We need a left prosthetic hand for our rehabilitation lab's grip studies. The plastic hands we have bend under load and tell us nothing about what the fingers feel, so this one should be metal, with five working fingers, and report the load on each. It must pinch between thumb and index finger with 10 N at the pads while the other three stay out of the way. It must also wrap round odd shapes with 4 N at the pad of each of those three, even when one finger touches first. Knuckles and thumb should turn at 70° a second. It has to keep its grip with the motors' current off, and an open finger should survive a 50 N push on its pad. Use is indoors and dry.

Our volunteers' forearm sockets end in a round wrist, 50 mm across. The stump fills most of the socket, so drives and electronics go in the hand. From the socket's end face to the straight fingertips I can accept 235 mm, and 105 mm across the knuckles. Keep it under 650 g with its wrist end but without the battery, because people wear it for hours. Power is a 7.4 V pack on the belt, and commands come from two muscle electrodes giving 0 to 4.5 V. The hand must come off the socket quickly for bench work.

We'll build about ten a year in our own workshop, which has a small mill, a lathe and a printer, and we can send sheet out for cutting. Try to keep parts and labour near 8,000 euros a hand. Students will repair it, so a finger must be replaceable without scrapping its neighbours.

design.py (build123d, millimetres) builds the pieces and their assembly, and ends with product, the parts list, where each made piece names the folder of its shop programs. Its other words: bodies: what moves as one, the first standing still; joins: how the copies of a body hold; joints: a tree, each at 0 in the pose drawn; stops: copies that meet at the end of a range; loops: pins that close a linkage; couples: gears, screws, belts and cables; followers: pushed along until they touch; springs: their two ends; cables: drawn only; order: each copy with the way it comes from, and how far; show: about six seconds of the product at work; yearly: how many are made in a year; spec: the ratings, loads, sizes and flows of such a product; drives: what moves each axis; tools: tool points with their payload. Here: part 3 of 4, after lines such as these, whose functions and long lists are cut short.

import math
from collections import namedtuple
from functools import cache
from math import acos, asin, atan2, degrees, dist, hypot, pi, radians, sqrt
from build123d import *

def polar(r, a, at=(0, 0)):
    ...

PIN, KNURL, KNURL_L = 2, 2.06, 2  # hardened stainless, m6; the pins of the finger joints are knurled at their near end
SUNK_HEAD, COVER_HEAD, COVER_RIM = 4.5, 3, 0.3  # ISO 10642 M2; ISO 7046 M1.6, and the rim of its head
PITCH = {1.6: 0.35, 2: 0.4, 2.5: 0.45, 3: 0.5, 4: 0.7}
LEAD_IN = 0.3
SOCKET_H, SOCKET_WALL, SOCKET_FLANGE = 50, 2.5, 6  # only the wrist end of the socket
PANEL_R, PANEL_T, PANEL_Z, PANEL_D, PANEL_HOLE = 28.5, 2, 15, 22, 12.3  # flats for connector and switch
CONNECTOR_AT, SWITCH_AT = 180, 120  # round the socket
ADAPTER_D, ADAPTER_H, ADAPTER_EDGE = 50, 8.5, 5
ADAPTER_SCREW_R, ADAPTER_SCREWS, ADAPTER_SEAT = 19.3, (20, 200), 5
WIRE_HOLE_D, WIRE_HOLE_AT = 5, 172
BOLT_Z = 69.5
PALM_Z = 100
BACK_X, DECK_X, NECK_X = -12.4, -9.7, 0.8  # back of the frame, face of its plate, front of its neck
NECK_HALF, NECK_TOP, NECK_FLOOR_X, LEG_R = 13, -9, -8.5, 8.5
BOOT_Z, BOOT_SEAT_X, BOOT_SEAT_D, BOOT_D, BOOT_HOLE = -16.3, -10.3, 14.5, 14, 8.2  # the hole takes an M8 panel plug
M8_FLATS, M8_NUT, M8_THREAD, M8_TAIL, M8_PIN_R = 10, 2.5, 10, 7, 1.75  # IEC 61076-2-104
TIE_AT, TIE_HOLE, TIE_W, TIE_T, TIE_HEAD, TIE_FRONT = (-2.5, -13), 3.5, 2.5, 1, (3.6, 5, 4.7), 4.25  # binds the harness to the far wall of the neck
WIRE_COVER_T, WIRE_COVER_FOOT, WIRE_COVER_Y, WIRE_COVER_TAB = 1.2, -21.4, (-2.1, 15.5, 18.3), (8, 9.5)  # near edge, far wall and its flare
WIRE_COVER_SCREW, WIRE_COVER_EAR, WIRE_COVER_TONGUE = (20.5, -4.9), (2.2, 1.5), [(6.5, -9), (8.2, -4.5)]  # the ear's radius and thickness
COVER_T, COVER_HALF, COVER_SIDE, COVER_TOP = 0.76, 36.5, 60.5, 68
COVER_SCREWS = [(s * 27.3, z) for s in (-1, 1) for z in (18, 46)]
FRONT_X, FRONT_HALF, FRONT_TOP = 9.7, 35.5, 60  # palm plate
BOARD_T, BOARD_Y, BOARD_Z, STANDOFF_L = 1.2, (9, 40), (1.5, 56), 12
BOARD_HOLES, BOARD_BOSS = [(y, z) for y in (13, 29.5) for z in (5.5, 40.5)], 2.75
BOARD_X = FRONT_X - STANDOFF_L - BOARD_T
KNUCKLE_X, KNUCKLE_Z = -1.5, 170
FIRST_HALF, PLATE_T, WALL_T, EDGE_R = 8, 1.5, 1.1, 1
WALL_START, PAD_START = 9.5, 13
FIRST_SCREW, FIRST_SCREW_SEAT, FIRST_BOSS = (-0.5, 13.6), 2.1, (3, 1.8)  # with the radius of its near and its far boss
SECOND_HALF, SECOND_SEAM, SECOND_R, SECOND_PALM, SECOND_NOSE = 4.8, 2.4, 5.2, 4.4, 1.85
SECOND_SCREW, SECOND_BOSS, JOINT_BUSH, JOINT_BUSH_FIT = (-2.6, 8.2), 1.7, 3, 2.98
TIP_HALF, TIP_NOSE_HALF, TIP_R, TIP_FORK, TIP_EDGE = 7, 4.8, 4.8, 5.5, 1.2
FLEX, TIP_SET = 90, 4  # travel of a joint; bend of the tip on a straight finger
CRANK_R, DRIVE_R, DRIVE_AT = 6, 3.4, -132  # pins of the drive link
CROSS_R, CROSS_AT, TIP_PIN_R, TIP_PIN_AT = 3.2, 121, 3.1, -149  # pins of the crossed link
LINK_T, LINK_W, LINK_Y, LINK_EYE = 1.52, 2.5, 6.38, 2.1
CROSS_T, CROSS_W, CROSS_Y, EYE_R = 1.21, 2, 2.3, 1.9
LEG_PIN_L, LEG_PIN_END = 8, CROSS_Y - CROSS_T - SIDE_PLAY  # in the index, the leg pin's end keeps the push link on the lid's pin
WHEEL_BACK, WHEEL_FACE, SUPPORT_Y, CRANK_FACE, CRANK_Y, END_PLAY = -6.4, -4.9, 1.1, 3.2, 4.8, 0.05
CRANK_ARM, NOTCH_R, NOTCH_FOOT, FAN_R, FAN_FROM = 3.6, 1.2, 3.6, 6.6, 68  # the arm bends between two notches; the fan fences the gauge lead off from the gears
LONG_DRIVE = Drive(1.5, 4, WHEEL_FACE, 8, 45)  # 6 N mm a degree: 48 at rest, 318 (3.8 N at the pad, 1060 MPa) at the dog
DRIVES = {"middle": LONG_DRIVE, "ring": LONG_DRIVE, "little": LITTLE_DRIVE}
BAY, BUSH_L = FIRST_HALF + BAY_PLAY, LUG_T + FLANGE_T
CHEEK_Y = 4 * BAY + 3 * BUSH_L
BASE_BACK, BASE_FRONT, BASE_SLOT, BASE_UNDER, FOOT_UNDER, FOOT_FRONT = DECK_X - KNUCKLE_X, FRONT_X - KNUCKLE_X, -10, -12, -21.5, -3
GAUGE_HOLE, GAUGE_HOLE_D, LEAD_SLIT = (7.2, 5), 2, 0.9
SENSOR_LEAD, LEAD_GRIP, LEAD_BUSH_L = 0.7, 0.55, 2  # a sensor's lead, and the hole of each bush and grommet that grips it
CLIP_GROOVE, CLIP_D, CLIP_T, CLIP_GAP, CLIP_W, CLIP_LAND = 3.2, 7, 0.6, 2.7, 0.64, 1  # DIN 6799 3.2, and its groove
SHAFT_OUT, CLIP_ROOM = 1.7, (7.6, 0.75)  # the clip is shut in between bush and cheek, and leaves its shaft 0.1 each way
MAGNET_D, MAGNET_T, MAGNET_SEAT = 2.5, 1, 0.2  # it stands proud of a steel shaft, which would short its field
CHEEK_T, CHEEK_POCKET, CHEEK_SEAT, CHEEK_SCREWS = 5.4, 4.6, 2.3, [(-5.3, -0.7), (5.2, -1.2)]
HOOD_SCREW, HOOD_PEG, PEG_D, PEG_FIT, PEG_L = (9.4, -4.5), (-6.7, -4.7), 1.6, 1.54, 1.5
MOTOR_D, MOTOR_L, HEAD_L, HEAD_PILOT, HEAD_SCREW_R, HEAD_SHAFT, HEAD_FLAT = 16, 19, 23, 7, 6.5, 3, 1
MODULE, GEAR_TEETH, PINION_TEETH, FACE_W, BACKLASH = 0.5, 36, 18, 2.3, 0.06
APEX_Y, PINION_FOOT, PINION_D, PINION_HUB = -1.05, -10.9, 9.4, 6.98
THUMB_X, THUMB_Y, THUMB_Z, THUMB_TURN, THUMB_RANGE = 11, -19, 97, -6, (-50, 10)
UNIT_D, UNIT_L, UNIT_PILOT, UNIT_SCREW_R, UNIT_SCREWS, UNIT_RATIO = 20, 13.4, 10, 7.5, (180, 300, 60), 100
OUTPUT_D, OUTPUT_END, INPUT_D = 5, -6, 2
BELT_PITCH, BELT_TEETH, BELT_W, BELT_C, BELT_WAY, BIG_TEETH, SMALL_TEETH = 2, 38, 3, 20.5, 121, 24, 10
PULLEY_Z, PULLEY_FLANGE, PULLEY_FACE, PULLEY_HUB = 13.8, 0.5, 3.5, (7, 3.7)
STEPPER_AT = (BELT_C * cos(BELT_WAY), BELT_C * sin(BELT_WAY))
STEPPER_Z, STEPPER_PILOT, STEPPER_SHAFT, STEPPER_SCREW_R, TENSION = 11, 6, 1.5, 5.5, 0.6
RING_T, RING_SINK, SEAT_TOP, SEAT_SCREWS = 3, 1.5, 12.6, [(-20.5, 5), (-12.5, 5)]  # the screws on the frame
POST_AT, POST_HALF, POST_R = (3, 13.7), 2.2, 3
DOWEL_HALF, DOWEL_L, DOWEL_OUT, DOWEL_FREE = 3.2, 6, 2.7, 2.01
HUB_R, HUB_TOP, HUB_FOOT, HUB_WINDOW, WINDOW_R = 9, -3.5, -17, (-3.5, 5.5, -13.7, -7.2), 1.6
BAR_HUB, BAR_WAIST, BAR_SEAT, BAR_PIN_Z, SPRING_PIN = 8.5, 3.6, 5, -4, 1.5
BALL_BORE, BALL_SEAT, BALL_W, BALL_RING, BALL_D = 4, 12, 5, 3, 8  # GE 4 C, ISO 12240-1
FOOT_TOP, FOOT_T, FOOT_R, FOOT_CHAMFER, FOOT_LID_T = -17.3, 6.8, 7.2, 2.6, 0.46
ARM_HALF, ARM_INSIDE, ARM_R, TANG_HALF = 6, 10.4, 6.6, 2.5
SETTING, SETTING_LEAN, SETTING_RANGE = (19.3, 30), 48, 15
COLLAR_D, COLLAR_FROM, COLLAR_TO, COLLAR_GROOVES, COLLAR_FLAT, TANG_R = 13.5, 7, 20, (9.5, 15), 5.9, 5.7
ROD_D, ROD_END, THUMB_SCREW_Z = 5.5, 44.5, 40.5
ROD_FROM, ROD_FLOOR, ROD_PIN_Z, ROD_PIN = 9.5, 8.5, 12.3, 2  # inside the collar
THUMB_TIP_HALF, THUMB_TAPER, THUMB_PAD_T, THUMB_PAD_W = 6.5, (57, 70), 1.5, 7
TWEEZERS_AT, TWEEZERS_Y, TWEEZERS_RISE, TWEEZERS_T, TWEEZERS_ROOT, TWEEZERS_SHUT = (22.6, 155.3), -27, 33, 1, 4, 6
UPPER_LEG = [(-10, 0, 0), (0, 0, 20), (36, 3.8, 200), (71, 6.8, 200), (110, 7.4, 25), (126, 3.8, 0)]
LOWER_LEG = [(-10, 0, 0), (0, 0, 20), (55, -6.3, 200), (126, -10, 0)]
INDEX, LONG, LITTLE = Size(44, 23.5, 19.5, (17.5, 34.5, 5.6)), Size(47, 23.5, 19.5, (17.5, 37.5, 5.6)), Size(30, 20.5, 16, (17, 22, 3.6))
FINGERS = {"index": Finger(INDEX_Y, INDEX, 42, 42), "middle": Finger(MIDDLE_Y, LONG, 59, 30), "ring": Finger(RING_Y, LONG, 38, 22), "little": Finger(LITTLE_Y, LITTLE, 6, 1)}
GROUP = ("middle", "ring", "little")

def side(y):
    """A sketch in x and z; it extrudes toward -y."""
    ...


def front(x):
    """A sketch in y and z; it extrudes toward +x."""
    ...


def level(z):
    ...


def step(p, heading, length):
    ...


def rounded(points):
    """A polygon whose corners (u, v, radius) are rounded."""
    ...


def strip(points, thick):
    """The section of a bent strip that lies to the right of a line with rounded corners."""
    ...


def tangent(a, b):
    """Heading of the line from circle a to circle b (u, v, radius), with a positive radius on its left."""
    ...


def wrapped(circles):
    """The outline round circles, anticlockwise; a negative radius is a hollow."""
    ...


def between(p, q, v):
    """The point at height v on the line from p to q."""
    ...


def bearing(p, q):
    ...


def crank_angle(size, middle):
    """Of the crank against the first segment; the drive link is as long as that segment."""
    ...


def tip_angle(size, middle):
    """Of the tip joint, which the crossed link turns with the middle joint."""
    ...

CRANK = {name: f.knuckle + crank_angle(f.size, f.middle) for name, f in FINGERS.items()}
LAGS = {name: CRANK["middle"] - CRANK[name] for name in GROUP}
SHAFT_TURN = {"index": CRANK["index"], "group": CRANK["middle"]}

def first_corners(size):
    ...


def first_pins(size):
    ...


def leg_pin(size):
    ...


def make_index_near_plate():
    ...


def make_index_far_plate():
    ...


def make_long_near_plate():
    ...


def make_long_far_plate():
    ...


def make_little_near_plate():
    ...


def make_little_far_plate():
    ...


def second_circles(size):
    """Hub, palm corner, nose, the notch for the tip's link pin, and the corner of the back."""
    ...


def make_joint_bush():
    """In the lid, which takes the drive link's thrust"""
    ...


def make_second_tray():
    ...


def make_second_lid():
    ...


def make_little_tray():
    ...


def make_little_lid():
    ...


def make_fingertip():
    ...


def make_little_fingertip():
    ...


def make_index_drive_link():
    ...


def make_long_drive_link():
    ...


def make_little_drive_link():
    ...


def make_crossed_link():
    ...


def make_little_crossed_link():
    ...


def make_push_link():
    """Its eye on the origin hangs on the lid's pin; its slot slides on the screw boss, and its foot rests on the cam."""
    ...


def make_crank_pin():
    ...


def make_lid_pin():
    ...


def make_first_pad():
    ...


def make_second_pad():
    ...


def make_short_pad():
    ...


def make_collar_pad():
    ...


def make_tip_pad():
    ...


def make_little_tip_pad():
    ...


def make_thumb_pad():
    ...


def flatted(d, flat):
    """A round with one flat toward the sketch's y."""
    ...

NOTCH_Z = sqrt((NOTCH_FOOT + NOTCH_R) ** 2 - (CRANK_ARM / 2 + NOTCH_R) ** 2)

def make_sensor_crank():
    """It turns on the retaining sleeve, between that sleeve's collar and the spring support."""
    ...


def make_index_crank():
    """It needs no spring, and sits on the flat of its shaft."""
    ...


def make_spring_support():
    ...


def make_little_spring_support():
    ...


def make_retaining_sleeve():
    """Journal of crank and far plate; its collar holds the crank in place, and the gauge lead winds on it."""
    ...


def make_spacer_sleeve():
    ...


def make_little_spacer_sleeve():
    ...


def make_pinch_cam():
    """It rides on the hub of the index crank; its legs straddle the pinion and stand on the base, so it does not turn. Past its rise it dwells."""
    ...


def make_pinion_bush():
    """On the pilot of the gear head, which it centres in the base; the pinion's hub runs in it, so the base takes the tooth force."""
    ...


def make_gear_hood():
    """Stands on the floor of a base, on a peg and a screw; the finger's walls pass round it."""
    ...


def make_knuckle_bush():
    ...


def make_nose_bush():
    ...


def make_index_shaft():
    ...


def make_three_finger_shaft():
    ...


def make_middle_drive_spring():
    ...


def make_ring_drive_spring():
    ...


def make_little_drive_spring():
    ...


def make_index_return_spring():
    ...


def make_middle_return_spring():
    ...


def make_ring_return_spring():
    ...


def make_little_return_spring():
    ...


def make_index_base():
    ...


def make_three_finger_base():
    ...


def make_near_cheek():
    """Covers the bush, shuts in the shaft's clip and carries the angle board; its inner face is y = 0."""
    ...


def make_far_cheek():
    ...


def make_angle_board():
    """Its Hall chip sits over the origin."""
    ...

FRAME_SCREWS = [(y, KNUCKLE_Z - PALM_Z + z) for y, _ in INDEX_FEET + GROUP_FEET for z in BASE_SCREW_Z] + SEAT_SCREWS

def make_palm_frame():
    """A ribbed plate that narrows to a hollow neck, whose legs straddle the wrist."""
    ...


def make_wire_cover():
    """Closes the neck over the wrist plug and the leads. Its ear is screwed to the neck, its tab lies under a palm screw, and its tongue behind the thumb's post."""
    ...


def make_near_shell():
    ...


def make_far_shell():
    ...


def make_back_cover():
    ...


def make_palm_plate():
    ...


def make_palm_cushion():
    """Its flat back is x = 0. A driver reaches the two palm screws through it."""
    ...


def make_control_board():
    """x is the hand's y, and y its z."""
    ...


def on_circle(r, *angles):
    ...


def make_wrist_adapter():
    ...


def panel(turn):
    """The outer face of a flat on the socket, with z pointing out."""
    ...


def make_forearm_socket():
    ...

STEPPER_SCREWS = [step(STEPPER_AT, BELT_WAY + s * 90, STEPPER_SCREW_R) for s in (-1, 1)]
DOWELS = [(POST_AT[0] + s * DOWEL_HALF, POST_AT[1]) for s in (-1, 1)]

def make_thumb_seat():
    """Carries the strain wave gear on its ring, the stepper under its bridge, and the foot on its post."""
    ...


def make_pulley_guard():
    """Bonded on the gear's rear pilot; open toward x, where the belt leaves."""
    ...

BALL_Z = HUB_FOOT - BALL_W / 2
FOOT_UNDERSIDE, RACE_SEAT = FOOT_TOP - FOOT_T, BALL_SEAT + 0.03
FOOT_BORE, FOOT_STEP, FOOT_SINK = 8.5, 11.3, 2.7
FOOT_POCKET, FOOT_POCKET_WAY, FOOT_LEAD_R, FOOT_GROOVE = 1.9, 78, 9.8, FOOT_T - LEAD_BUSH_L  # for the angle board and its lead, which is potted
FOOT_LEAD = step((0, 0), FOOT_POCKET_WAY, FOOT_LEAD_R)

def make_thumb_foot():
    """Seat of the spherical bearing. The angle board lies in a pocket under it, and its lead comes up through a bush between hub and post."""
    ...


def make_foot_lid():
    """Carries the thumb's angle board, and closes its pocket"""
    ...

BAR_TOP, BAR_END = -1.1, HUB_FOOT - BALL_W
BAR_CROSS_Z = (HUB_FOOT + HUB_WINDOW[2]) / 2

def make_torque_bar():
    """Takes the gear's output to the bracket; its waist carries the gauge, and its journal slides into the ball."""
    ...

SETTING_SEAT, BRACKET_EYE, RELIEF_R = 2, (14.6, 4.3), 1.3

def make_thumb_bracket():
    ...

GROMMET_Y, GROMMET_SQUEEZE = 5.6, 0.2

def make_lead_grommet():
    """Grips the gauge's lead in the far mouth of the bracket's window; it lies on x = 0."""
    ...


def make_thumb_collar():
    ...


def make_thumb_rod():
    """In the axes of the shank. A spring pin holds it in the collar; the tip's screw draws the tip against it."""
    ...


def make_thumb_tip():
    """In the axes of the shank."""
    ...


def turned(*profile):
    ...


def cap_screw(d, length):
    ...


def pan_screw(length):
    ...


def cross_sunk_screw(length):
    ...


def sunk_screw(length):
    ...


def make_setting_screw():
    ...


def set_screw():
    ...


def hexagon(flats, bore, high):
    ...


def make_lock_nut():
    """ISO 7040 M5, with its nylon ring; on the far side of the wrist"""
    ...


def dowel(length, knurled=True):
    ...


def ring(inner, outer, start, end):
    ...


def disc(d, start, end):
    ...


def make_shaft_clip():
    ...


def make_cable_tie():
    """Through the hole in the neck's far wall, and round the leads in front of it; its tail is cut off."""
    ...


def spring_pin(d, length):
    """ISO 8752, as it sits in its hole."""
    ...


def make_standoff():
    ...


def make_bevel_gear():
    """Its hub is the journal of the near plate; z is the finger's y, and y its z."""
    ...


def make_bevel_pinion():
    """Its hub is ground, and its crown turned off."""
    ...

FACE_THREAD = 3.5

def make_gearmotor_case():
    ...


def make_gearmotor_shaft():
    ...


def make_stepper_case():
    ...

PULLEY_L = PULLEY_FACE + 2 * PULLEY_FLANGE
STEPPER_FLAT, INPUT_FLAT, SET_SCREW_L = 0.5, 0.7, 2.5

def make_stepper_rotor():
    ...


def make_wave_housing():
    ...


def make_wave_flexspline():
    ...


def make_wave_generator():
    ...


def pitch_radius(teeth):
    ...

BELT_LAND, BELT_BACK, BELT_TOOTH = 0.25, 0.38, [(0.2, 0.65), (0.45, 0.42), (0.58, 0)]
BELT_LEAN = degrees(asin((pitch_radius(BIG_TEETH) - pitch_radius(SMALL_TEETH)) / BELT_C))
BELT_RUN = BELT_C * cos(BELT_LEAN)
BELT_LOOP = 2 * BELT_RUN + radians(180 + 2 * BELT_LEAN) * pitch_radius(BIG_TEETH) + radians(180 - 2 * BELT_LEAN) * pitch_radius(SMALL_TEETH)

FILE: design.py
def belt_point(s, h):
    """s along the loop from the top of the large pulley, h outside the pitch line; the small pulley lies on x."""
    big, small, up = pitch_radius(BIG_TEETH), pitch_radius(SMALL_TEETH), 90 - BELT_LEAN
    wrap = radians(2 * up) * small
    if s < BELT_RUN:
        return step(step((0, 0), up, big + h), -BELT_LEAN, s)
    if s < BELT_RUN + wrap:
        return step((BELT_C, 0), up - degrees((s - BELT_RUN) / small), small + h)
    if s < 2 * BELT_RUN + wrap:
        return step(step((BELT_C, 0), -up, small + h), 180 + BELT_LEAN, s - BELT_RUN - wrap)
    return step((0, 0), -up - degrees((s - 2 * BELT_RUN - wrap) / big), big + h)


def make_belt():
    tooth = [(-u, -BELT_LAND - deep) for u, deep in BELT_TOOTH[::-1]] + [(u, -BELT_LAND - deep) for u, deep in BELT_TOOTH]
    with BuildPart() as belt:
        with BuildSketch():
            add(wrapped([(0, 0, pitch_radius(BIG_TEETH) + BELT_BACK), (BELT_C, 0, pitch_radius(SMALL_TEETH) + BELT_BACK)]))
            add(rounded([belt_point((k + 0.5) * BELT_LOOP / BELT_TEETH + u, h) for k in range(BELT_TEETH) for u, h in tooth]), mode=Mode.SUBTRACT)
        extrude(amount=BELT_W)
    return belt.part


def pulley(teeth):
    r = pitch_radius(teeth)
    with BuildPart() as wheel:
        with BuildSketch():
            Circle(r - BELT_LAND - 0.02)
            with PolarLocations(r - BELT_LAND, teeth):
                SlotOverall(1.5, 1.25, mode=Mode.SUBTRACT)
        extrude(amount=PULLEY_L)
        for z in (0, PULLEY_L - PULLEY_FLANGE):
            add(disc(2 * r + 1.2, z, z + PULLEY_FLANGE))
    return wheel.part


def make_large_pulley():
    with BuildPart() as wheel:
        add(pulley(BIG_TEETH))
        add(disc(PULLEY_HUB[0], PULLEY_L, PULLEY_L + PULLEY_HUB[1]))
        Cylinder(INPUT_D / 2, 30, mode=Mode.SUBTRACT)
        with BuildSketch(side(0)):
            with Locations((0, PULLEY_L + PULLEY_HUB[1] / 2)):
                Circle(2 / 2)
        extrude(amount=-PULLEY_HUB[0], mode=Mode.SUBTRACT)
    return wheel.part


def make_small_pulley():
    with BuildPart() as wheel:
        add(pulley(SMALL_TEETH))
        with BuildSketch():
            add(flatted(STEPPER_SHAFT + 0.04, STEPPER_FLAT + 0.02))
        extrude(amount=PULLEY_L, mode=Mode.SUBTRACT)
    return wheel.part


def make_bearing_ball():
    with BuildPart() as ball:
        Sphere(BALL_D / 2)
        add(ring(BALL_BORE, BALL_SEAT, -BALL_W / 2, BALL_W / 2), mode=Mode.INTERSECT)
    return ball.part


def make_bearing_race():
    with BuildPart() as race:
        add(disc(BALL_SEAT, -BALL_RING / 2, BALL_RING / 2))
        Sphere(BALL_D / 2 + 0.02, mode=Mode.SUBTRACT)
    return race.part


GAUGE, CRANK_GAUGE = (0.15, 2, 2.6), (0.1, 1.2, 1.8)  # thick, wide, long
TERMINAL, TERMINAL_AT, ANCHOR_AT = (0.3, 2.4, 3), -80, -105  # on the fan; the lead is soldered at the first angle, and its jacket bonded as far as the second


def foil(size):
    """It lies on x = 0."""
    with BuildPart() as part:
        Box(*size, align=(Align.MIN, Align.CENTER, Align.CENTER))
    return part.part


def make_bar_gauge():
    with BuildPart() as gauge:
        with BuildSketch(Plane.XZ):
            with Locations((BAR_WAIST / 2, 0)):
                Rectangle(GAUGE[0], GAUGE[2], align=(Align.MIN, Align.CENTER))
        revolve(axis=Axis.Z, revolution_arc=60)
    return gauge.part


BOOT_ROWS = [(0, 0, BOOT_D), (-6, 0, BOOT_D), (-11.5, -0.3, BOOT_D - 1), (-17, -2, 9.6), (-22.5, -3.6, 6.6)]  # x, drop, diameter
BOOT_BRANCH, BRANCH_D, BRANCH_L, RETURN_D = -10.8, 5, 12, 2  # under the boot: the thick black wire leaves here

M8_PINS, M8_PANEL = on_circle(M8_PIN_R, 45, 135, 225, 315), NECK_FLOOR_X - BOOT_SEAT_X


def make_cable_boot():
    """The moulded half of the wrist's connector; it is pushed over the panel plug and its nut."""
    with BuildPart() as boot:
        for wall, branch, mode in ((0, BRANCH_D, Mode.ADD), (0.8, RETURN_D + 0.2, Mode.SUBTRACT)):
            for x, z, d in BOOT_ROWS:
                with BuildSketch(front(x)):
                    with Locations((0, z)):
                        Circle(min(d / 2 - wall, 3.2) if wall else d / 2)
            loft(mode=mode)
            with BuildSketch():
                with Locations((BOOT_BRANCH, 0)):
                    Circle(branch / 2)
            extrude(amount=-BRANCH_L, mode=mode)
        for d, depth in ((BOOT_D - 2, M8_NUT + 0.2), (8 - 0.1, M8_THREAD - M8_PANEL + 0.2)):
            with BuildSketch(front(0)):
                Circle(d / 2)
            extrude(amount=-depth, mode=Mode.SUBTRACT)
    return boot.part


def make_wrist_plug():
    """M8 with four pins, fitted from inside the neck; the seat of its flange is z = 0."""
    with BuildPart() as plug_:
        add(turned((0, 2 - M8_TAIL), (3.2, 2 - M8_TAIL), (3.2, 0), (4, 0), (4, M8_THREAD - LEAD_IN), (4 - LEAD_IN, M8_THREAD), (2.8, M8_THREAD), (2.8, 3), (0, 3)))
        with BuildSketch():
            RegularPolygon(M8_FLATS / 2, 6, major_radius=False)
        extrude(amount=-M8_NUT)
        with BuildSketch(level(-M8_TAIL)):
            with Locations(*M8_PINS):
                Circle(0.5)
        extrude(amount=M8_TAIL + M8_THREAD - 1)
    return plug_.part


CONNECTOR_PINS = on_circle(2.7, 45, 135, 225, 315)


def make_connector():
    """GX12; the panel's back is z = 0."""
    with BuildPart() as socket:
        add(turned((0, -6.5), (6, -6.5), (6, -2), (7.5, -2), (7.5, 0), (6, 0), (6, 9.5), (4.8, 9.5), (4.8, 1), (0, 1)))
        with BuildSketch(level(-10)):
            with Locations(*CONNECTOR_PINS):
                Circle(0.5)
        extrude(amount=17.5)
    return socket.part


SWITCH_LUGS, SWITCH_DEEP, SWITCH_TAB, SWITCH_HEAD, SWITCH_TRAVEL = [(-2.5, 0), (2.5, 0)], 18, 5, 1.5, 1.5


def make_switch():
    """The panel's front is z = 0."""
    with BuildPart() as switch:
        add(turned((0, -SWITCH_DEEP), (5, -SWITCH_DEEP), (5, -12), (6, -12), (6, 0), (7, 0), (7, 0.7), (6.2, SWITCH_HEAD), (4.6, SWITCH_HEAD), (4.6, -2.6), (0, -2.6)))
        with BuildSketch(level(-SWITCH_DEEP)):
            with Locations(*SWITCH_LUGS):
                Rectangle(0.5, 2.2)
        extrude(amount=-SWITCH_TAB)
    return switch.part


def make_switch_button():
    return turned((0, -1), (4.5, -1), (4.5, SWITCH_HEAD + 0.3, 0.25), (0, SWITCH_HEAD + 0.3))


@cache
def tweezers_body():
    with BuildPart() as tweezers:
        with BuildSketch(side(0)):
            add(strip(UPPER_LEG[::-1], TWEEZERS_T))
            add(strip(LOWER_LEG, TWEEZERS_T))
        extrude(amount=5, both=True)
        with BuildSketch():
            plan = [(-11, 2.5), (30, 4.5, 200), (80, 3.6, 100), (127, 0.5)]
            add(rounded(plan + [(p[0], -p[1], *p[2:]) for p in plan[::-1]]))
        extrude(amount=15, both=True, mode=Mode.INTERSECT)
        with BuildSketch(Plane(origin=(69, 0, -7.5))):  # guide pin
            Circle(0.5)
        extrude(amount=5)
    return tweezers.part


def tweezers_half(mode):
    with BuildPart() as half:
        add(tweezers_body())
        with Locations((TWEEZERS_ROOT, 0, 0)):
            Box(130, 12, 12, align=(Align.MIN, Align.CENTER, Align.MIN), mode=mode)
    return half.part


def make_tweezers():
    return tweezers_half(Mode.SUBTRACT)


def make_tweezers_leg():
    return tweezers_half(Mode.INTERSECT)


# ---------------------------------------------------------------- places

TO_NEAR, TO_PALM = Plane.XZ.location, Plane.YZ.location  # a piece's z toward -y, toward +x
TO_FAR, TO_BACK, DOWN = Rot(0, 0, 180) * TO_NEAR, Rot(0, 0, 180) * TO_PALM, Rot(180, 0, 0)


def at(p, y=0, lean=0):
    """A place (x, z) of the side view."""
    return Pos(p[0], y, p[1]) * Rot(0, lean, 0)


def on_palm(x, p):
    """A place (y, z) of the palm."""
    return Pos(x, p[0], PALM_Z + p[1])


def on_flank(a, b, along, y=0):
    """On the straight between two circles of an outline, with x pointing out."""
    heading = tangent(a, b)
    return at(step(step(a, heading - 90, a[2]), heading, along), y, 90 - heading)


def spot(place, x=0, y=0, z=0):
    return [round(v, 3) for v in (place * Pos(x, y, z)).position]


def link_between(a, b, y):
    (ax, ay, az), (bx, _, bz) = a.position, b.position
    return at((ax, az), ay + y, bearing((ax, az), (bx, bz)))


Frames = namedtuple("Frames", "size knuckle shaft crank first second tip crank_pin drive_pin cross_pin tip_pin")


def frames(name):
    f = FINGERS[name]
    knuckle = Pos(KNUCKLE_X, f.y, KNUCKLE_Z)
    crank, first = knuckle * Rot(0, CRANK[name], 0), knuckle * Rot(0, f.knuckle, 0)
    second = first * at((0, f.size.first), 0, f.middle)
    tip = second * at((0, f.size.second), 0, tip_angle(f.size, f.middle))
    return Frames(f.size, knuckle, knuckle * Rot(0, SHAFT_TURN["group" if name in GROUP else name], 0), crank, first, second, tip,
                  crank * at((0, CRANK_R)), second * at(polar(DRIVE_R, DRIVE_AT)), first * at(first_pins(f.size)[1]), tip * at(polar(TIP_PIN_R, TIP_PIN_AT)))


def first_pad_place(f):
    *_, belly, end, _ = first_corners(f.size)
    return f.first * at(between(belly, end, PAD_START), 0, bearing(belly, end))


def second_pad_place(f):
    return f.second * on_flank(*second_circles(f.size)[:2], 6.3)


def gauge_places(f):
    return [f.crank * Pos(0, (CRANK_FACE + CRANK_Y) / 2, NOTCH_Z + CRANK_GAUGE[2] / 2) * Rot(0, 0, turn) * Pos(CRANK_ARM / 2, 0, 0) for turn in (0, 180)]


def terminal_place(f):
    return f.crank * at(polar(FAN_R - 1.5, TERMINAL_AT), CRANK_Y, TERMINAL_AT + 90) * Rot(0, 0, 90)


def groove_turn(teeth, heading, s, turns):
    """Brings a groove under a tooth of the belt, which meets the pulley at that heading, s along its loop."""
    pitch = BELT_LOOP / BELT_TEETH
    ahead = (pitch / 2 - s) % pitch + turns * pitch
    return BELT_WAY + heading - degrees(ahead / pitch_radius(teeth))


ALL = INDEX_F, MIDDLE_F, RING_F, LITTLE_F = [frames(name) for name in FINGERS]
LONG_F, DRIVEN = ALL[1:3], ALL[:2]
PALM, KNUCKLES, WRIST = Pos(0, 0, PALM_Z), Pos(KNUCKLE_X, 0, KNUCKLE_Z), Pos(0, 0, SOCKET_H)
MOTORS = [f.knuckle * Pos(0, APEX_Y, BASE_UNDER) for f in DRIVEN]
PINION_TURNS = [Rot(0, 0, -GEAR_TEETH / PINION_TEETH * turn) for turn in SHAFT_TURN.values()]
SHAFT_ENDS = [INDEX_F.shaft * Pos(0, -BAY - BUSH_L - SHAFT_OUT, 0) * TO_FAR, LITTLE_F.shaft * Pos(0, BAY + BUSH_L + SHAFT_OUT, 0) * TO_NEAR]
CLIPS = [end * Pos(0, 0, CLIP_LAND + (CLIP_W - CLIP_T) / 2) for end in SHAFT_ENDS]
NEAR_BUSH, FAR_BUSH = Pos(0, -BAY, 0) * TO_NEAR, Pos(0, BAY, 0) * TO_FAR
KNUCKLE_BUSHES = [f.knuckle * NEAR_BUSH for f in (INDEX_F, RING_F, LITTLE_F)] + [LITTLE_F.knuckle * FAR_BUSH]
NOSE_BUSHES = [INDEX_F.knuckle * FAR_BUSH, MIDDLE_F.knuckle * NEAR_BUSH]
CHEEKS = [(KNUCKLES * Pos(0, -CHEEK_Y, 0), -1, TO_NEAR, TO_FAR), (KNUCKLES * Pos(0, CHEEK_Y, 0), 1, TO_FAR, TO_NEAR)]  # place, side, outward, inward
SEAT = Pos(THUMB_X, THUMB_Y, THUMB_Z)
BRACKET = SEAT * Rot(0, 0, THUMB_TURN)
SHANK = BRACKET * at(SETTING, 0, SETTING_LEAN)
STEPPER = SEAT * Pos(*STEPPER_AT, STEPPER_Z)
LARGE_TURN = Rot(0, 0, groove_turn(BIG_TEETH, BELT_LEAN - 90, BELT_RUN * 2 + radians(180 - 2 * BELT_LEAN) * pitch_radius(SMALL_TEETH), 1))
SMALL_TURN = Rot(0, 0, groove_turn(SMALL_TEETH, 90 - BELT_LEAN, BELT_RUN, 1))
LARGE_PULLEY = SEAT * Pos(0, 0, PULLEY_Z) * LARGE_TURN
SET_SCREW = LARGE_PULLEY * Pos(0, INPUT_FLAT + SET_SCREW_L, PULLEY_L + PULLEY_HUB[1] / 2) * TO_FAR
ANGLE_BOARDS = [place * Pos(0, s * CHEEK_POCKET, 0) * inward for place, s, _, inward in CHEEKS] + [SEAT * Pos(0, 0, FOOT_UNDERSIDE) * Rot(0, 0, FOOT_POCKET_WAY + 90)]
LEAD_BUSHES = [f.knuckle * Pos(*GAUGE_HOLE, BASE_SLOT) for f in ALL] + [SEAT * Pos(*FOOT_LEAD, FOOT_TOP)]

WIRE_COVER_X = FRONT_X + COVER_T + WIRE_COVER_T
CONTROL_BOARD = on_palm(BOARD_X, (0, 0)) * TO_PALM
CONNECTOR, SWITCH = panel(CONNECTOR_AT).offset(-PANEL_T).location, panel(SWITCH_AT).location
BOOT, WRIST_PLUG = on_palm(BOOT_SEAT_X, (0, BOOT_Z)), on_palm(NECK_FLOOR_X, (0, BOOT_Z)) * TO_BACK
PUSH_LINK = link_between(INDEX_F.drive_pin, INDEX_F.first * at(FIRST_SCREW), CROSS_Y)
TWEEZERS = at(TWEEZERS_AT, TWEEZERS_Y, -TWEEZERS_RISE)
GROMMET = BRACKET * Pos(sum(HUB_WINDOW[:2]) / 2, GROMMET_Y, sum(HUB_WINDOW[2:]) / 2) * Rot(0, 0, 90)
BAR_GAUGE = BRACKET * Pos(0, 0, -10.2) * Rot(0, 0, 60)
INNER_GAUGE, ARM_TERMINAL, OUTER_GAUGE = [BRACKET * Pos(x, -ARM_HALF, 0.5) * Rot(0, 0, -90) for x in (11.4, 14.5, 17.6)]  # on the near side of the thumb's arm, which a pinch bends

if __name__ == "__main__":
    first_pad, second_pad, tip_pad, fingertip_ = make_first_pad(), make_second_pad(), make_tip_pad(), make_fingertip()
    near_plate, far_plate, tray, lid = make_long_near_plate(), make_long_far_plate(), make_second_tray(), make_second_lid()
    drive_link, crossed_link, sensor_crank, sleeve, support = make_long_drive_link(), make_crossed_link(), make_sensor_crank(), make_retaining_sleeve(), make_spring_support()
    gear, pinion, motor_case, motor_shaft, angle_board = make_bevel_gear(), make_bevel_pinion(), make_gearmotor_case(), make_gearmotor_shaft(), make_angle_board()
    joint_bush, pinion_bush, crank_pin_, lid_pin_ = make_joint_bush(), make_pinion_bush(), make_crank_pin(), make_lid_pin()
    pins = {length: dowel(length) for length in (LEG_PIN_L, 14, 16)}
    caps = {size: cap_screw(*size) for size in ((1.6, 4), (1.6, 5), (2, 6), (2, 10), (2.5, 10), (3, 10), (5, 35))}
    knuckle_bush, nose_bush, clip, hood, foot_dowel = make_knuckle_bush(), make_nose_bush(), make_shaft_clip(), make_gear_hood(), dowel(DOWEL_L, knurled=False)
    frame_screw, cover_screw, motor_screw, palm_screw, standoff = sunk_screw(6), cross_sunk_screw(4), cross_sunk_screw(5), pan_screw(5), make_standoff()
    magnet, gauge, terminal, insert, bush = disc(MAGNET_D, 0, MAGNET_T), foil(CRANK_GAUGE), foil(TERMINAL), ring(3, 4, -4, 0), ring(LEAD_GRIP, GAUGE_HOLE_D + 0.2, -LEAD_BUSH_L, 0)
    assembly = Compound(children=[
        make_forearm_socket(),  # Forearm socket
        *[WRIST * Pos(*p) * insert for p in on_circle(ADAPTER_SCREW_R, *ADAPTER_SCREWS)],  # Insert
        CONNECTOR * make_connector(),  # Connector
        CONNECTOR * Pos(0, 0, PANEL_T) * hexagon(14, 12, 2),  # Connector nut
        SWITCH * make_switch(),  # Switch
        SWITCH * make_switch_button(),  # Switch button
        SWITCH * Pos(0, 0, -PANEL_T - 3) * hexagon(14, 12, 3),  # Switch nut
        WRIST * make_wrist_adapter(),  # Wrist adapter
        *[WRIST * Pos(*p, ADAPTER_SEAT) * caps[3, 10] for p in on_circle(ADAPTER_SCREW_R, *ADAPTER_SCREWS)],  # Adapter screw
        WRIST * Pos(*step((0, 0), WIRE_HOLE_AT, ADAPTER_SCREW_R)) * ring(WIRE_HOLE_D - 1, WIRE_HOLE_D + 0.3, 0, ADAPTER_H + 1),  # Wrist bush
        Pos(0, -NECK_HALF, BOLT_Z) * TO_NEAR * caps[5, 35],  # Wrist bolt
        Pos(0, NECK_HALF, BOLT_Z) * TO_FAR * ring(5.3, 10, 0, 1),  # Wrist washer
        Pos(0, NECK_HALF + 1, BOLT_Z) * TO_FAR * make_lock_nut(),  # Wrist nut
        PALM * make_palm_frame(),  # Palm frame
        *[on_palm(BACK_X, p) * TO_BACK * frame_screw for p in FRAME_SCREWS],  # Frame screw
        WRIST_PLUG * make_wrist_plug(),  # Wrist plug
        WRIST_PLUG * Pos(0, 0, M8_PANEL) * hexagon(M8_FLATS, 8, M8_NUT),  # Wrist plug nut
        BOOT * make_cable_boot(),  # Cable boot
        PALM * make_near_shell(),  # Near shell
        PALM * make_far_shell(),  # Far shell
        on_palm(BACK_X - COVER_T, (0, 0)) * make_back_cover(),  # Back cover
        *[on_palm(BACK_X - COVER_T - COVER_RIM, p) * TO_BACK * cover_screw for p in COVER_SCREWS],  # Cover screw
        CONTROL_BOARD * make_control_board(),  # Control board
        *[on_palm(BOARD_X + BOARD_T, p) * TO_PALM * standoff for p in BOARD_HOLES],  # Standoff
        on_palm(FRONT_X, (0, 0)) * make_palm_plate(),  # Palm plate
        *[on_palm(FRONT_X + COVER_T if k else WIRE_COVER_X, p) * TO_PALM * palm_screw for k, p in enumerate(BOARD_HOLES)],  # Palm screw
        Pos(0, 0, PALM_Z + TIE_AT[1]) * make_cable_tie(),  # Cable tie
        PALM * make_wire_cover(),  # Wire cover
        on_palm(NECK_X + WIRE_COVER_EAR[1], WIRE_COVER_SCREW) * TO_PALM * caps[1.6, 5],  # Wire cover screw
        on_palm(FRONT_X + COVER_T, (0, 0)) * make_palm_cushion(),  # Palm cushion
        KNUCKLES * make_index_base(),  # Index base
        KNUCKLES * make_three_finger_base(),  # Three-finger base
        *[place * bush for place in LEAD_BUSHES],  # Lead bush
        CHEEKS[0][0] * make_near_cheek(),  # Near cheek
        CHEEKS[1][0] * make_far_cheek(),  # Far cheek
        *[place * at(p, s * (CHEEK_T - CHEEK_SEAT)) * outward * caps[1.6, 5] for place, s, outward, _ in CHEEKS for p in CHEEK_SCREWS],  # Cheek screw
        *[place * angle_board for place in ANGLE_BOARDS],  # Angle board
        *[place * magnet for place in (*[end * Pos(0, 0, MAGNET_SEAT - MAGNET_T) for end in SHAFT_ENDS], BRACKET * Pos(0, 0, BAR_END))],  # Magnet
        *[place * motor_case for place in MOTORS],  # Finger gearmotor
        *[place * turn * motor_shaft for place, turn in zip(MOTORS, PINION_TURNS)],  # Finger gearmotor shaft
        *[place * Pos(s * HEAD_SCREW_R, 0, BASE_SLOT - BASE_UNDER + COVER_RIM) * motor_screw for place in MOTORS for s in (-1, 1)],  # Gearmotor screw
        *[place * pinion_bush for place in MOTORS],  # Pinion bush
        *[place * Pos(0, 0, -BASE_UNDER) * turn * pinion for place, turn in zip(MOTORS, PINION_TURNS)],  # Bevel pinion
        *[f.shaft * Pos(0, APEX_Y, 0) * TO_FAR * gear for f in DRIVEN],  # Bevel gear
        *[f.knuckle * hood for f in DRIVEN],  # Gear hood
        *[f.knuckle * Pos(*HOOD_SCREW, BASE_UNDER) * DOWN * caps[1.6, 4] for f in DRIVEN],  # Hood screw
        SHAFT_ENDS[0] * make_index_shaft(),  # Index shaft
        SHAFT_ENDS[1] * make_three_finger_shaft(),  # Three-finger shaft
        *[place * clip for place in CLIPS],  # Shaft clip
        *[place * knuckle_bush for place in KNUCKLE_BUSHES],  # Knuckle bush
        *[place * nose_bush for place in NOSE_BUSHES],  # Nose bush
        RING_F.shaft * Pos(0, -BAY, 0) * TO_FAR * make_spacer_sleeve(),  # Spacer sleeve
        LITTLE_F.shaft * Pos(0, -BAY, 0) * TO_FAR * make_little_spacer_sleeve(),  # Little spacer sleeve
        *[f.shaft * support for f in LONG_F],  # Spring support
        LITTLE_F.shaft * make_little_spring_support(),  # Little spring support
        *[f.shaft * Pos(0, SUPPORT_Y, 0) * TO_FAR * sleeve for f in ALL],  # Retaining sleeve
        INDEX_F.knuckle * make_pinch_cam(),  # Pinch cam
        INDEX_F.crank * make_index_crank(),  # Index crank
        *[f.crank * sensor_crank for f in ALL[1:]],  # Sensor crank
        *[place * gauge for f in ALL for place in gauge_places(f)],  # Crank gauge
        *[place * terminal for place in (*map(terminal_place, ALL), ARM_TERMINAL)],  # Gauge terminal
        *[f.crank_pin * Pos(0, CRANK_Y, 0) * TO_FAR * crank_pin_ for f in ALL],  # Crank pin
        MIDDLE_F.crank * make_middle_drive_spring(),  # Middle drive spring
        RING_F.crank * make_ring_drive_spring(),  # Ring drive spring
        LITTLE_F.crank * make_little_drive_spring(),  # Little drive spring
        INDEX_F.first * make_index_near_plate(),  # Index near plate
        INDEX_F.first * make_index_far_plate(),  # Index far plate
        *[f.first * near_plate for f in LONG_F],  # Long near plate
        *[f.first * far_plate for f in LONG_F],  # Long far plate
        LITTLE_F.first * make_little_near_plate(),  # Little near plate
        LITTLE_F.first * make_little_far_plate(),  # Little far plate
        *[f.first * at(FIRST_SCREW, FIRST_SCREW_SEAT - FIRST_HALF) * TO_NEAR * caps[2, 10] for f in ALL],  # Plate screw
        *[f.first * at(leg_pin(f.size), LEG_PIN_END - LEG_PIN_L) * TO_FAR * pins[LEG_PIN_L] for f in ALL],  # Leg pin
        *[f.first * at(first_pins(f.size)[0], -FIRST_HALF) * TO_FAR * pins[16] for f in ALL],  # Middle joint pin
        *[f.cross_pin * Pos(0, -FIRST_HALF, 0) * TO_FAR * pins[16] for f in ALL],  # Cross pin
        link_between(INDEX_F.crank_pin, INDEX_F.drive_pin, LINK_Y) * make_index_drive_link(),  # Index drive link
        *[link_between(f.crank_pin, f.drive_pin, LINK_Y) * drive_link for f in LONG_F],  # Long drive link
        link_between(LITTLE_F.crank_pin, LITTLE_F.drive_pin, LINK_Y) * make_little_drive_link(),  # Little drive link
        PUSH_LINK * make_push_link(),  # Push link
        *[f.second * tray for f in ALL[:3]],  # Second tray
        *[f.second * lid for f in ALL[:3]],  # Second lid
        LITTLE_F.second * make_little_tray(),  # Little tray
        LITTLE_F.second * make_little_lid(),  # Little lid
        *[f.second * at(SECOND_SCREW, SECOND_HALF - 1.6) * TO_FAR * caps[1.6, 5] for f in ALL],  # Lid screw
        *[f.drive_pin * Pos(0, SECOND_HALF, 0) * TO_FAR * lid_pin_ for f in ALL],  # Lid pin
        *[f.second * Pos(0, SECOND_SEAM, 0) * TO_FAR * joint_bush for f in ALL],  # Joint bush
        INDEX_F.first * at((0, INDEX.first)) * make_index_return_spring(),  # Index return spring
        MIDDLE_F.first * at((0, LONG.first)) * make_middle_return_spring(),  # Middle return spring
        RING_F.first * at((0, LONG.first)) * make_ring_return_spring(),  # Ring return spring
        LITTLE_F.first * at((0, LITTLE.first)) * make_little_return_spring(),  # Little return spring
        *[link_between(f.cross_pin, f.tip_pin, CROSS_Y) * crossed_link for f in ALL[:3]],  # Crossed link
        link_between(LITTLE_F.cross_pin, LITTLE_F.tip_pin, CROSS_Y) * make_little_crossed_link(),  # Little crossed link
        *[f.tip * fingertip_ for f in ALL[:3]],  # Fingertip
        LITTLE_F.tip * make_little_fingertip(),  # Little fingertip
        *[f.tip * Pos(0, -TIP_HALF, 0) * TO_FAR * pins[14] for f in ALL],  # Tip joint pin
        *[f.tip_pin * Pos(0, -TIP_HALF, 0) * TO_FAR * pins[14] for f in ALL],  # Tip link pin
        *[first_pad_place(f) * first_pad for f in ALL[:3]],  # First pad
        *[place * second_pad for place in (*map(second_pad_place, ALL[:3]), first_pad_place(LITTLE_F))],  # Second pad
        second_pad_place(LITTLE_F) * make_short_pad(),  # Short pad
        *[f.tip * tip_pad for f in ALL[:3]],  # Tip pad
        LITTLE_F.tip * make_little_tip_pad(),  # Little tip pad
        SEAT * make_thumb_seat(),  # Thumb seat
        STEPPER * Rot(0, 0, BELT_WAY - 90) * make_stepper_case(),  # Thumb stepper
        STEPPER * SMALL_TURN * make_stepper_rotor(),  # Thumb stepper rotor
        *[SEAT * Pos(*p, SEAT_TOP) * caps[1.6, 4] for p in STEPPER_SCREWS],  # Stepper screw
        SEAT * Pos(*STEPPER_AT, PULLEY_Z) * SMALL_TURN * make_small_pulley(),  # Small pulley
        SEAT * Pos(0, 0, PULLEY_Z + (PULLEY_L - BELT_W) / 2) * Rot(0, 0, BELT_WAY) * make_belt(),  # Toothed belt
        LARGE_PULLEY * make_large_pulley(),  # Large pulley
        SET_SCREW * set_screw(),  # Set screw
        SEAT * Rot(0, 0, BELT_WAY) * make_pulley_guard(),  # Pulley guard
        SEAT * make_wave_housing(),  # Strain wave housing
        SEAT * LARGE_TURN * make_wave_generator(),  # Wave generator
        BRACKET * make_wave_flexspline(),  # Flexspline
        *[SEAT * Pos(*p, RING_SINK - RING_T) * DOWN * caps[1.6, 4] for p in on_circle(UNIT_SCREW_R, *UNIT_SCREWS)],  # Housing screw
        BRACKET * make_torque_bar(),  # Torque bar
        BAR_GAUGE * make_bar_gauge(),  # Bar gauge
        BRACKET * Pos(-4, 0, BAR_PIN_Z) * TO_PALM * dowel(8, knurled=False),  # Bar pin
        BRACKET * make_thumb_bracket(),  # Thumb bracket
        GROMMET * make_lead_grommet(),  # Lead grommet
        *[place * gauge for place in (INNER_GAUGE, OUTER_GAUGE)],  # Arm gauge
        BRACKET * Pos(-5, 0, BAR_CROSS_Z) * TO_PALM * spring_pin(SPRING_PIN, 10),  # Bracket pin
        SEAT * Pos(0, 0, BALL_Z) * make_bearing_ball(),  # Spherical bearing ball
        SEAT * Pos(0, 0, BALL_Z) * make_bearing_race(),  # Spherical bearing race
        SEAT * make_thumb_foot(),  # Thumb foot
        SEAT * Pos(0, 0, FOOT_UNDERSIDE - FOOT_LID_T) * make_foot_lid(),  # Foot lid
        *[SEAT * Pos(*p, FOOT_TOP - DOWEL_OUT) * foot_dowel for p in DOWELS],  # Foot dowel
        SEAT * Pos(*POST_AT, FOOT_UNDERSIDE + FOOT_SINK) * DOWN * caps[2.5, 10],  # Foot screw
        BRACKET * at(SETTING, SETTING_SEAT - ARM_HALF) * TO_NEAR * make_setting_screw(),  # Setting screw
        SHANK * make_thumb_collar(),  # Thumb collar
        SHANK * at((-COLLAR_FLAT, COLLAR_GROOVES[0] - 0.5)) * Rot(0, 0, 180) * make_collar_pad(),  # Collar pad
        SHANK * make_thumb_rod(),  # Thumb rod
        SHANK * Pos(-5, 0, ROD_PIN_Z) * TO_PALM * spring_pin(ROD_PIN, 10),  # Rod pin
        SHANK * make_thumb_tip(),  # Thumb tip
        SHANK * at((0, THUMB_SCREW_Z), FIRST_SCREW_SEAT - THUMB_TIP_HALF) * TO_NEAR * caps[2, 6],  # Thumb screw
        SHANK * make_thumb_pad(),  # Thumb pad
        TWEEZERS * make_tweezers(),  # Tweezers
        TWEEZERS * make_tweezers_leg(),  # Tweezers leg
    ])


# ---------------------------------------------------------------- product

X, Y, Z = [1, 0, 0], [0, 1, 0], [0, 0, 1]
BACKWARD, NEAR, BELOW = [-1, 0, 0], [0, -1, 0], [0, 0, -1]


def heading(place, x=0, y=0, z=0):
    return [round(b - a, 4) for a, b in zip(place.position, (place * Pos(x, y, z)).position)]


def copies(name, *numbers):
    return [f"{name}-{k}" for k in numbers]


def made(material, finish, *names):
    return {name: {"folder": name.lower().replace(" ", "_").replace("-", "_"), "material": material, "finish": finish} for name in names}


def standard(size, *names):
    return {name: {"bought": size, **({"finish": "stainless steel"} if size.startswith("ISO") else {})} for name in names}


def bought(title, material, finish, grams, *threads, **more):
    return {"bought": title, "material": material, "finish": finish, "grams": grams, **({"threads": list(threads)} if threads else {}), **more}


def dowels(length, *names, kind="with a straight knurl at one end"):
    return {name: bought(f"hardened dowel pin {PIN} m6 x {length}, stainless, {kind}", "stainless steel 420, hardened, 50 HRC", "stainless steel", round(0.025 * length, 2)) for name in names}


def thread(male, d, start, end, pitch=None):
    return {"male": male, "d": d, "pitch": pitch or PITCH[d], "from": [round(v, 3) for v in start], "to": [round(v, 3) for v in end]}


def face_threads(points, depth):
    return [thread(False, 1.6, (*p, 0), (*p, depth)) for p in points]


STEPPER_NAME = "16 mm two-phase stepper motor 0.45 A 3.6 ohm, 24 steps"
GEARMOTOR = STEPPER_NAME + ", with all-steel planetary gearbox 256:1, 0.5 N m, 0.75 at peak"
UNIT = f"strain wave gearbox size 5, {UNIT_RATIO}:1, {UNIT_D} x {UNIT_L}, housed"
SPHERICAL = "spherical plain bearing GE 4 C, 4 x 12 x 5"
GAUGE_NAME, TWEEZERS_NAME = "semiconductor strain gauge on foil, 1000 ohm", "curved dental tweezers, 140 mm"
CONNECTOR_NAME, SWITCH_NAME = "GX aviation connector, 12 mm panel socket, 4 pins, 125 V, 5 A", "panel push button 12 mm, latching, flush, 2 A"

PIECES = {
    **made("PA12", "#b4703c paint", "Forearm socket"),
    **made("PA12", "grey plastic", "Wire cover"),
    **made("aluminium 6061-T6", "polished aluminium", "Wrist adapter", "Pulley guard"),
    **made("aluminium 7075-T6", "aluminium", "Palm frame", "Index base", "Three-finger base", "Near cheek", "Far cheek", "Gear hood",
           "Index near plate", "Index far plate", "Long near plate", "Long far plate", "Little near plate", "Little far plate", "Second tray", "Second lid", "Little tray", "Little lid",
           "Fingertip", "Little fingertip", "Thumb seat", "Thumb foot", "Torque bar", "Thumb bracket", "Thumb tip"),
    **made("aluminium 5052-H32", "polished aluminium", "Near shell", "Far shell", "Back cover", "Palm plate"),
    **made("aluminium 5052-H32", "aluminium", "Foot lid"),
    **made("stainless steel 420", "stainless steel", "Index shaft", "Three-finger shaft", "Crank pin", "Lid pin", "Pinch cam"),
    **made("stainless spring steel 301", "stainless steel", "Push link", "Index drive link", "Long drive link", "Little drive link"),
    **made("stainless steel 303", "stainless steel", "Thumb collar", "Thumb rod"),
    **made("alloy steel 42CrMo4", "nickel", "Spring support", "Little spring support", "Index crank", "Sensor crank"),
    **made("phosphor bronze", "bronze", "Knuckle bush", "Nose bush", "Retaining sleeve", "Spacer sleeve", "Little spacer sleeve", "Joint bush", "Pinion bush", "Crossed link", "Little crossed link"),
    **made("spring steel", "spring steel", *[f"{name.title()} drive spring" for name in GROUP], *[f"{name.title()} return spring" for name in FINGERS]),
    **made("rubber", "black rubber", "Palm cushion", "First pad", "Second pad", "Short pad", "Tip pad", "Little tip pad", "Collar pad", "Thumb pad", "Lead grommet"),
    **made("FR4", "green plastic", "Control board", "Angle board"),
    **dowels(LEG_PIN_L, "Leg pin"),
    **dowels(DOWEL_L, "Foot dowel", kind="ISO 8734 C1"),
    **dowels(8, "Bar pin", kind="ISO 8734 C1"),
    **dowels(14, "Tip joint pin", "Tip link pin"),
    **dowels(16, "Middle joint pin", "Cross pin"),
    **standard("ISO4762 M1.6x4", "Hood screw", "Stepper screw", "Housing screw"),
    **standard("ISO4762 M1.6x5", "Lid screw", "Cheek screw", "Wire cover screw"),
    **standard("ISO4762 M2x6", "Thumb screw"),
    **standard("ISO4762 M2x10", "Plate screw"),
    **standard("ISO4762 M2.5x10", "Foot screw"),
    **standard("ISO4762 M3x10", "Adapter screw"),
    **standard("ISO4762 M5x35", "Wrist bolt"),
    **standard("ISO7089 M5", "Wrist washer"),
    **standard("ISO7040 M5", "Wrist nut"),
    **standard("ISO10642 M2x6", "Frame screw"),
    **standard("ISO7045 M2.5x5", "Palm screw"),
    **standard("ISO4026 M2x2.5", "Set screw"),
    **standard("INSERT M3x4", "Insert"),
    **standard(f"DIN6799 {CLIP_GROOVE}", "Shaft clip"),
    **{name: bought(f"countersunk screw ISO 7046 M1.6 x {length}, cross recess, A2", "stainless steel", "stainless steel", 0.07, thread(True, 1.6, (0, 0, -1), (0, 0, -length)))
       for name, length in (("Cover screw", 4), ("Gearmotor screw", 5))},
    # Tightened to 2.5 N m, it clamps the tang with 3.3 kN, which holds 3.5 N m
    "Setting screw": bought("low head socket screw DIN 7984 M4 x 10, A2-70", "stainless steel", "stainless steel", 1.4, thread(True, 4, (0, 0, 0), (0, 0, -10))),
    "Magnet": bought(f"neodymium disc magnet {MAGNET_D} x {MAGNET_T}, magnetised across its diameter", "neodymium", "nickel", 0.04),
    "Standoff": bought("male-female hexagon standoff M2.5 x 12 + 6, 5 across flats, brass", "brass", "brass", 2.2,
                       thread(True, 2.5, (0, 0, -0.7), (0, 0, -6)), thread(False, 2.5, (0, 0, STANDOFF_L), (0, 0, STANDOFF_L - 6))),
    "Bracket pin": bought("slotted spring pin ISO 8752 1.5 x 10", "spring steel", "spring steel", 0.08, flexible=True),
    "Rod pin": bought("slotted spring pin ISO 8752 2 x 10, heavy duty, 2.82 kN", "spring steel", "spring steel", 0.146, flexible=True),
    "Connector": bought(CONNECTOR_NAME, "zinc alloy, nickel plated", "nickel", 6.2, thread(True, 12, (0, 0, 0), (0, 0, 9.5), 1)),
    "Connector nut": bought("panel nut M12 x 1", "brass", "nickel", 1, thread(False, 12, (0, 0, 0), (0, 0, 2), 1)),
    "Switch": bought(SWITCH_NAME, "stainless steel 304", "stainless steel", 5, thread(True, 12, (0, 0, 0), (0, 0, -12), 0.75)),
    "Switch button": bought(SWITCH_NAME, "stainless steel 304", "stainless steel", 0.8),
    "Switch nut": bought("panel nut M12 x 0.75", "brass", "nickel", 1.1, thread(False, 12, (0, 0, 0), (0, 0, 3), 0.75)),
    "Lead bush": bought(f"split silicone cable bush {LEAD_GRIP} x 2.2 x {LEAD_BUSH_L}", "silicone", "white plastic", 0.008),
    "Cable tie": bought("cable tie 2.5 x 100, nylon, 80 N", "pa66", "black plastic", 0.15, flexible=True),
    "Wrist bush": bought("rubber cable bush 4 x 5.3 x 9.5", "rubber", "black rubber", 0.08),
    "Wrist plug": bought("circular connector M8 A, panel plug with 4 pins, rear mount, 30 V, 3 A", "brass, nickel plated", "nickel", 3, thread(True, 8, (0, 0, 0), (0, 0, M8_THREAD), 1)),
    "Wrist plug nut": bought("panel nut M8 x 1", "brass", "nickel", 0.8, thread(False, 8, (0, 0, 0), (0, 0, M8_NUT), 1)),
    "Cable boot": bought("push-on cable connector M8 A, 4 sockets, 30 V, 3 A, in a moulded strain relief boot 14 x 23", "rubber", "black rubber", 2.4),
    "Finger gearmotor": bought(GEARMOTOR, "steel", "stainless steel", 52, *face_threads(on_circle(HEAD_SCREW_R, 0, 180), -FACE_THREAD)),
    "Finger gearmotor shaft": bought(GEARMOTOR, "steel", "stainless steel", 0.5),
    "Bevel pinion": bought(f"bevel gear m {MODULE}, {PINION_TEETH} teeth, hardened, D bore", "case-hardening steel 16MnCr5", "steel", 1.1),
    "Bevel gear": bought(f"bevel gear m {MODULE}, {GEAR_TEETH} teeth, hardened, D bore", "case-hardening steel 16MnCr5", "steel", 3.2),
    "Crank gauge": bought(GAUGE_NAME, "polyimide", "#b07020 plastic", 0.001),
    "Arm gauge": bought(GAUGE_NAME, "polyimide", "#b07020 plastic", 0.001),
    "Gauge terminal": bought("bondable solder terminal for strain gauges, 3 pads", "polyimide", "#b07020 plastic", 0.004),
    "Bar gauge": bought(GAUGE_NAME + ", half bridge in a shear pattern", "polyimide", "#b07020 plastic", 0.001),
    "Thumb stepper": bought(STEPPER_NAME, "steel", "stainless steel", 23, *face_threads(on_circle(STEPPER_SCREW_R, 0, 180), -FACE_THREAD)),
    "Thumb stepper rotor": bought(STEPPER_NAME, "steel", "stainless steel", 0.15),
    "Small pulley": bought(f"timing pulley GT2, {SMALL_TEETH} teeth, for 3 mm belt", "aluminium", "aluminium", 0.3),
    "Large pulley": bought(f"timing pulley GT2, {BIG_TEETH} teeth, for 3 mm belt", "aluminium", "aluminium", 2.4,
                           thread(False, 2, (0, INPUT_D / 2, PULLEY_L + PULLEY_HUB[1] / 2), (0, PULLEY_HUB[0] / 2, PULLEY_L + PULLEY_HUB[1] / 2))),
    "Toothed belt": bought(f"timing belt GT2, {BELT_TEETH} teeth, {BELT_W} mm wide", "rubber", "black rubber", 0.3, flexible=True),
    "Strain wave housing": bought(UNIT, "stainless steel", "polished stainless steel", 12, *face_threads(on_circle(UNIT_SCREW_R, *UNIT_SCREWS), FACE_THREAD)),
    "Flexspline": bought(UNIT, "steel", "steel", 3),
    "Wave generator": bought(UNIT, "steel", "steel", 3),
    "Spherical bearing ball": bought(SPHERICAL, "bearing steel 100Cr6", "steel", 1.3),
    "Spherical bearing race": bought(SPHERICAL, "steel", "steel", 1.6),
    "Tweezers": bought(TWEEZERS_NAME, "stainless steel", "stainless steel", 7, prop=True),
    "Tweezers leg": bought(TWEEZERS_NAME, "stainless steel", "stainless steel", 6, flexible=True),
}

# Screws in metal go in with thread locker. What is bonded is bonded into the loose piece, and has cured before the finger is put together; the gauges and the pads of the angle boards are potted in silicone.
# The joints' pins are pressed in dry, held by their knurls, and a punch drives them out again. Pivots, bushes, cam and gears run in PTFE grease.
BODIES, JOINS, JOINTS, STOPS, LOOPS, COUPLES, SPRINGS, ORDER = {"palm": ["Palm frame-1"]}, [], [], [], [], [], [], []


def join(how, piece, *others):
    JOINS.extend([piece, other, how] for other in others)


def hinge(name, on, place, axis=Y, **more):
    JOINTS.append({"name": name, "type": "hinge", "on": on, "moves": name, "at": spot(place), "axis": axis, **more})


def put(names, way=None, travel=30, **more):
    return {"put": [names] if isinstance(names, str) else names, **({"from": way, "travel": travel} if way else {}), **more}


def crank_turn(name, knuckle, middle):
    return knuckle + crank_angle(FINGERS[name].size, middle) - CRANK[name]


def aligned(name, but, knuckle=None):
    mates = GROUP if name in GROUP else []
    values = {"thumb": THUMB_RANGE[0], **{f"{n} crank": round(LAGS[n], 1) for n in mates}, **{f"{n} middle joint": 1 - FINGERS[n].middle for n in mates}}
    if knuckle is not None:
        values[f"{name} knuckle"] = knuckle - FINGERS[name].knuckle
    return {joint: value for joint, value in values.items() if joint != but}


def lag_run(name):
    return {**aligned(name, f"{name} crank"), "three-finger shaft": round(crank_turn("middle", DRIVES[name].lag + 5, 1))}

def list_shaft(k, name, shaft):
    """A gearmotor, its bevel pair and the knuckle shaft. With the cheek off, the shaft is drawn out by its clip, and the fingers are free."""
    f, gear, pinion, output = DRIVEN[k - 1], f"Bevel gear-{k}", f"Bevel pinion-{k}", f"Finger gearmotor shaft-{k}"
    BODIES[f"{name} shaft"], BODIES[f"{name} pinion"] = [shaft, gear, f"Magnet-{k}", f"Shaft clip-{k}"], [pinion, output]
    join("glue", shaft, f"Magnet-{k}")
    join("glue", pinion, output)  # the flat carries the torque
    join("glue", f"Finger gearmotor-{k}", f"Pinion bush-{k}")
    lead, wind_up = ("index", 0) if k == 1 else ("middle", LONG_DRIVE.lag)  # the shaft runs on past the closed fist, to wind the springs
    hinge(f"{name} shaft", "palm", f.knuckle, range=[round(crank_turn(lead, 0, 0)), round(crank_turn(lead, FLEX, FLEX)) + wind_up])
    hinge(f"{name} pinion", "palm", MOTORS[k - 1], Z)
    COUPLES.append({"follows": f"{name} pinion", "drive": f"{name} shaft", "ratio": -GEAR_TEETH / PINION_TEETH, "between": [pinion, gear]})
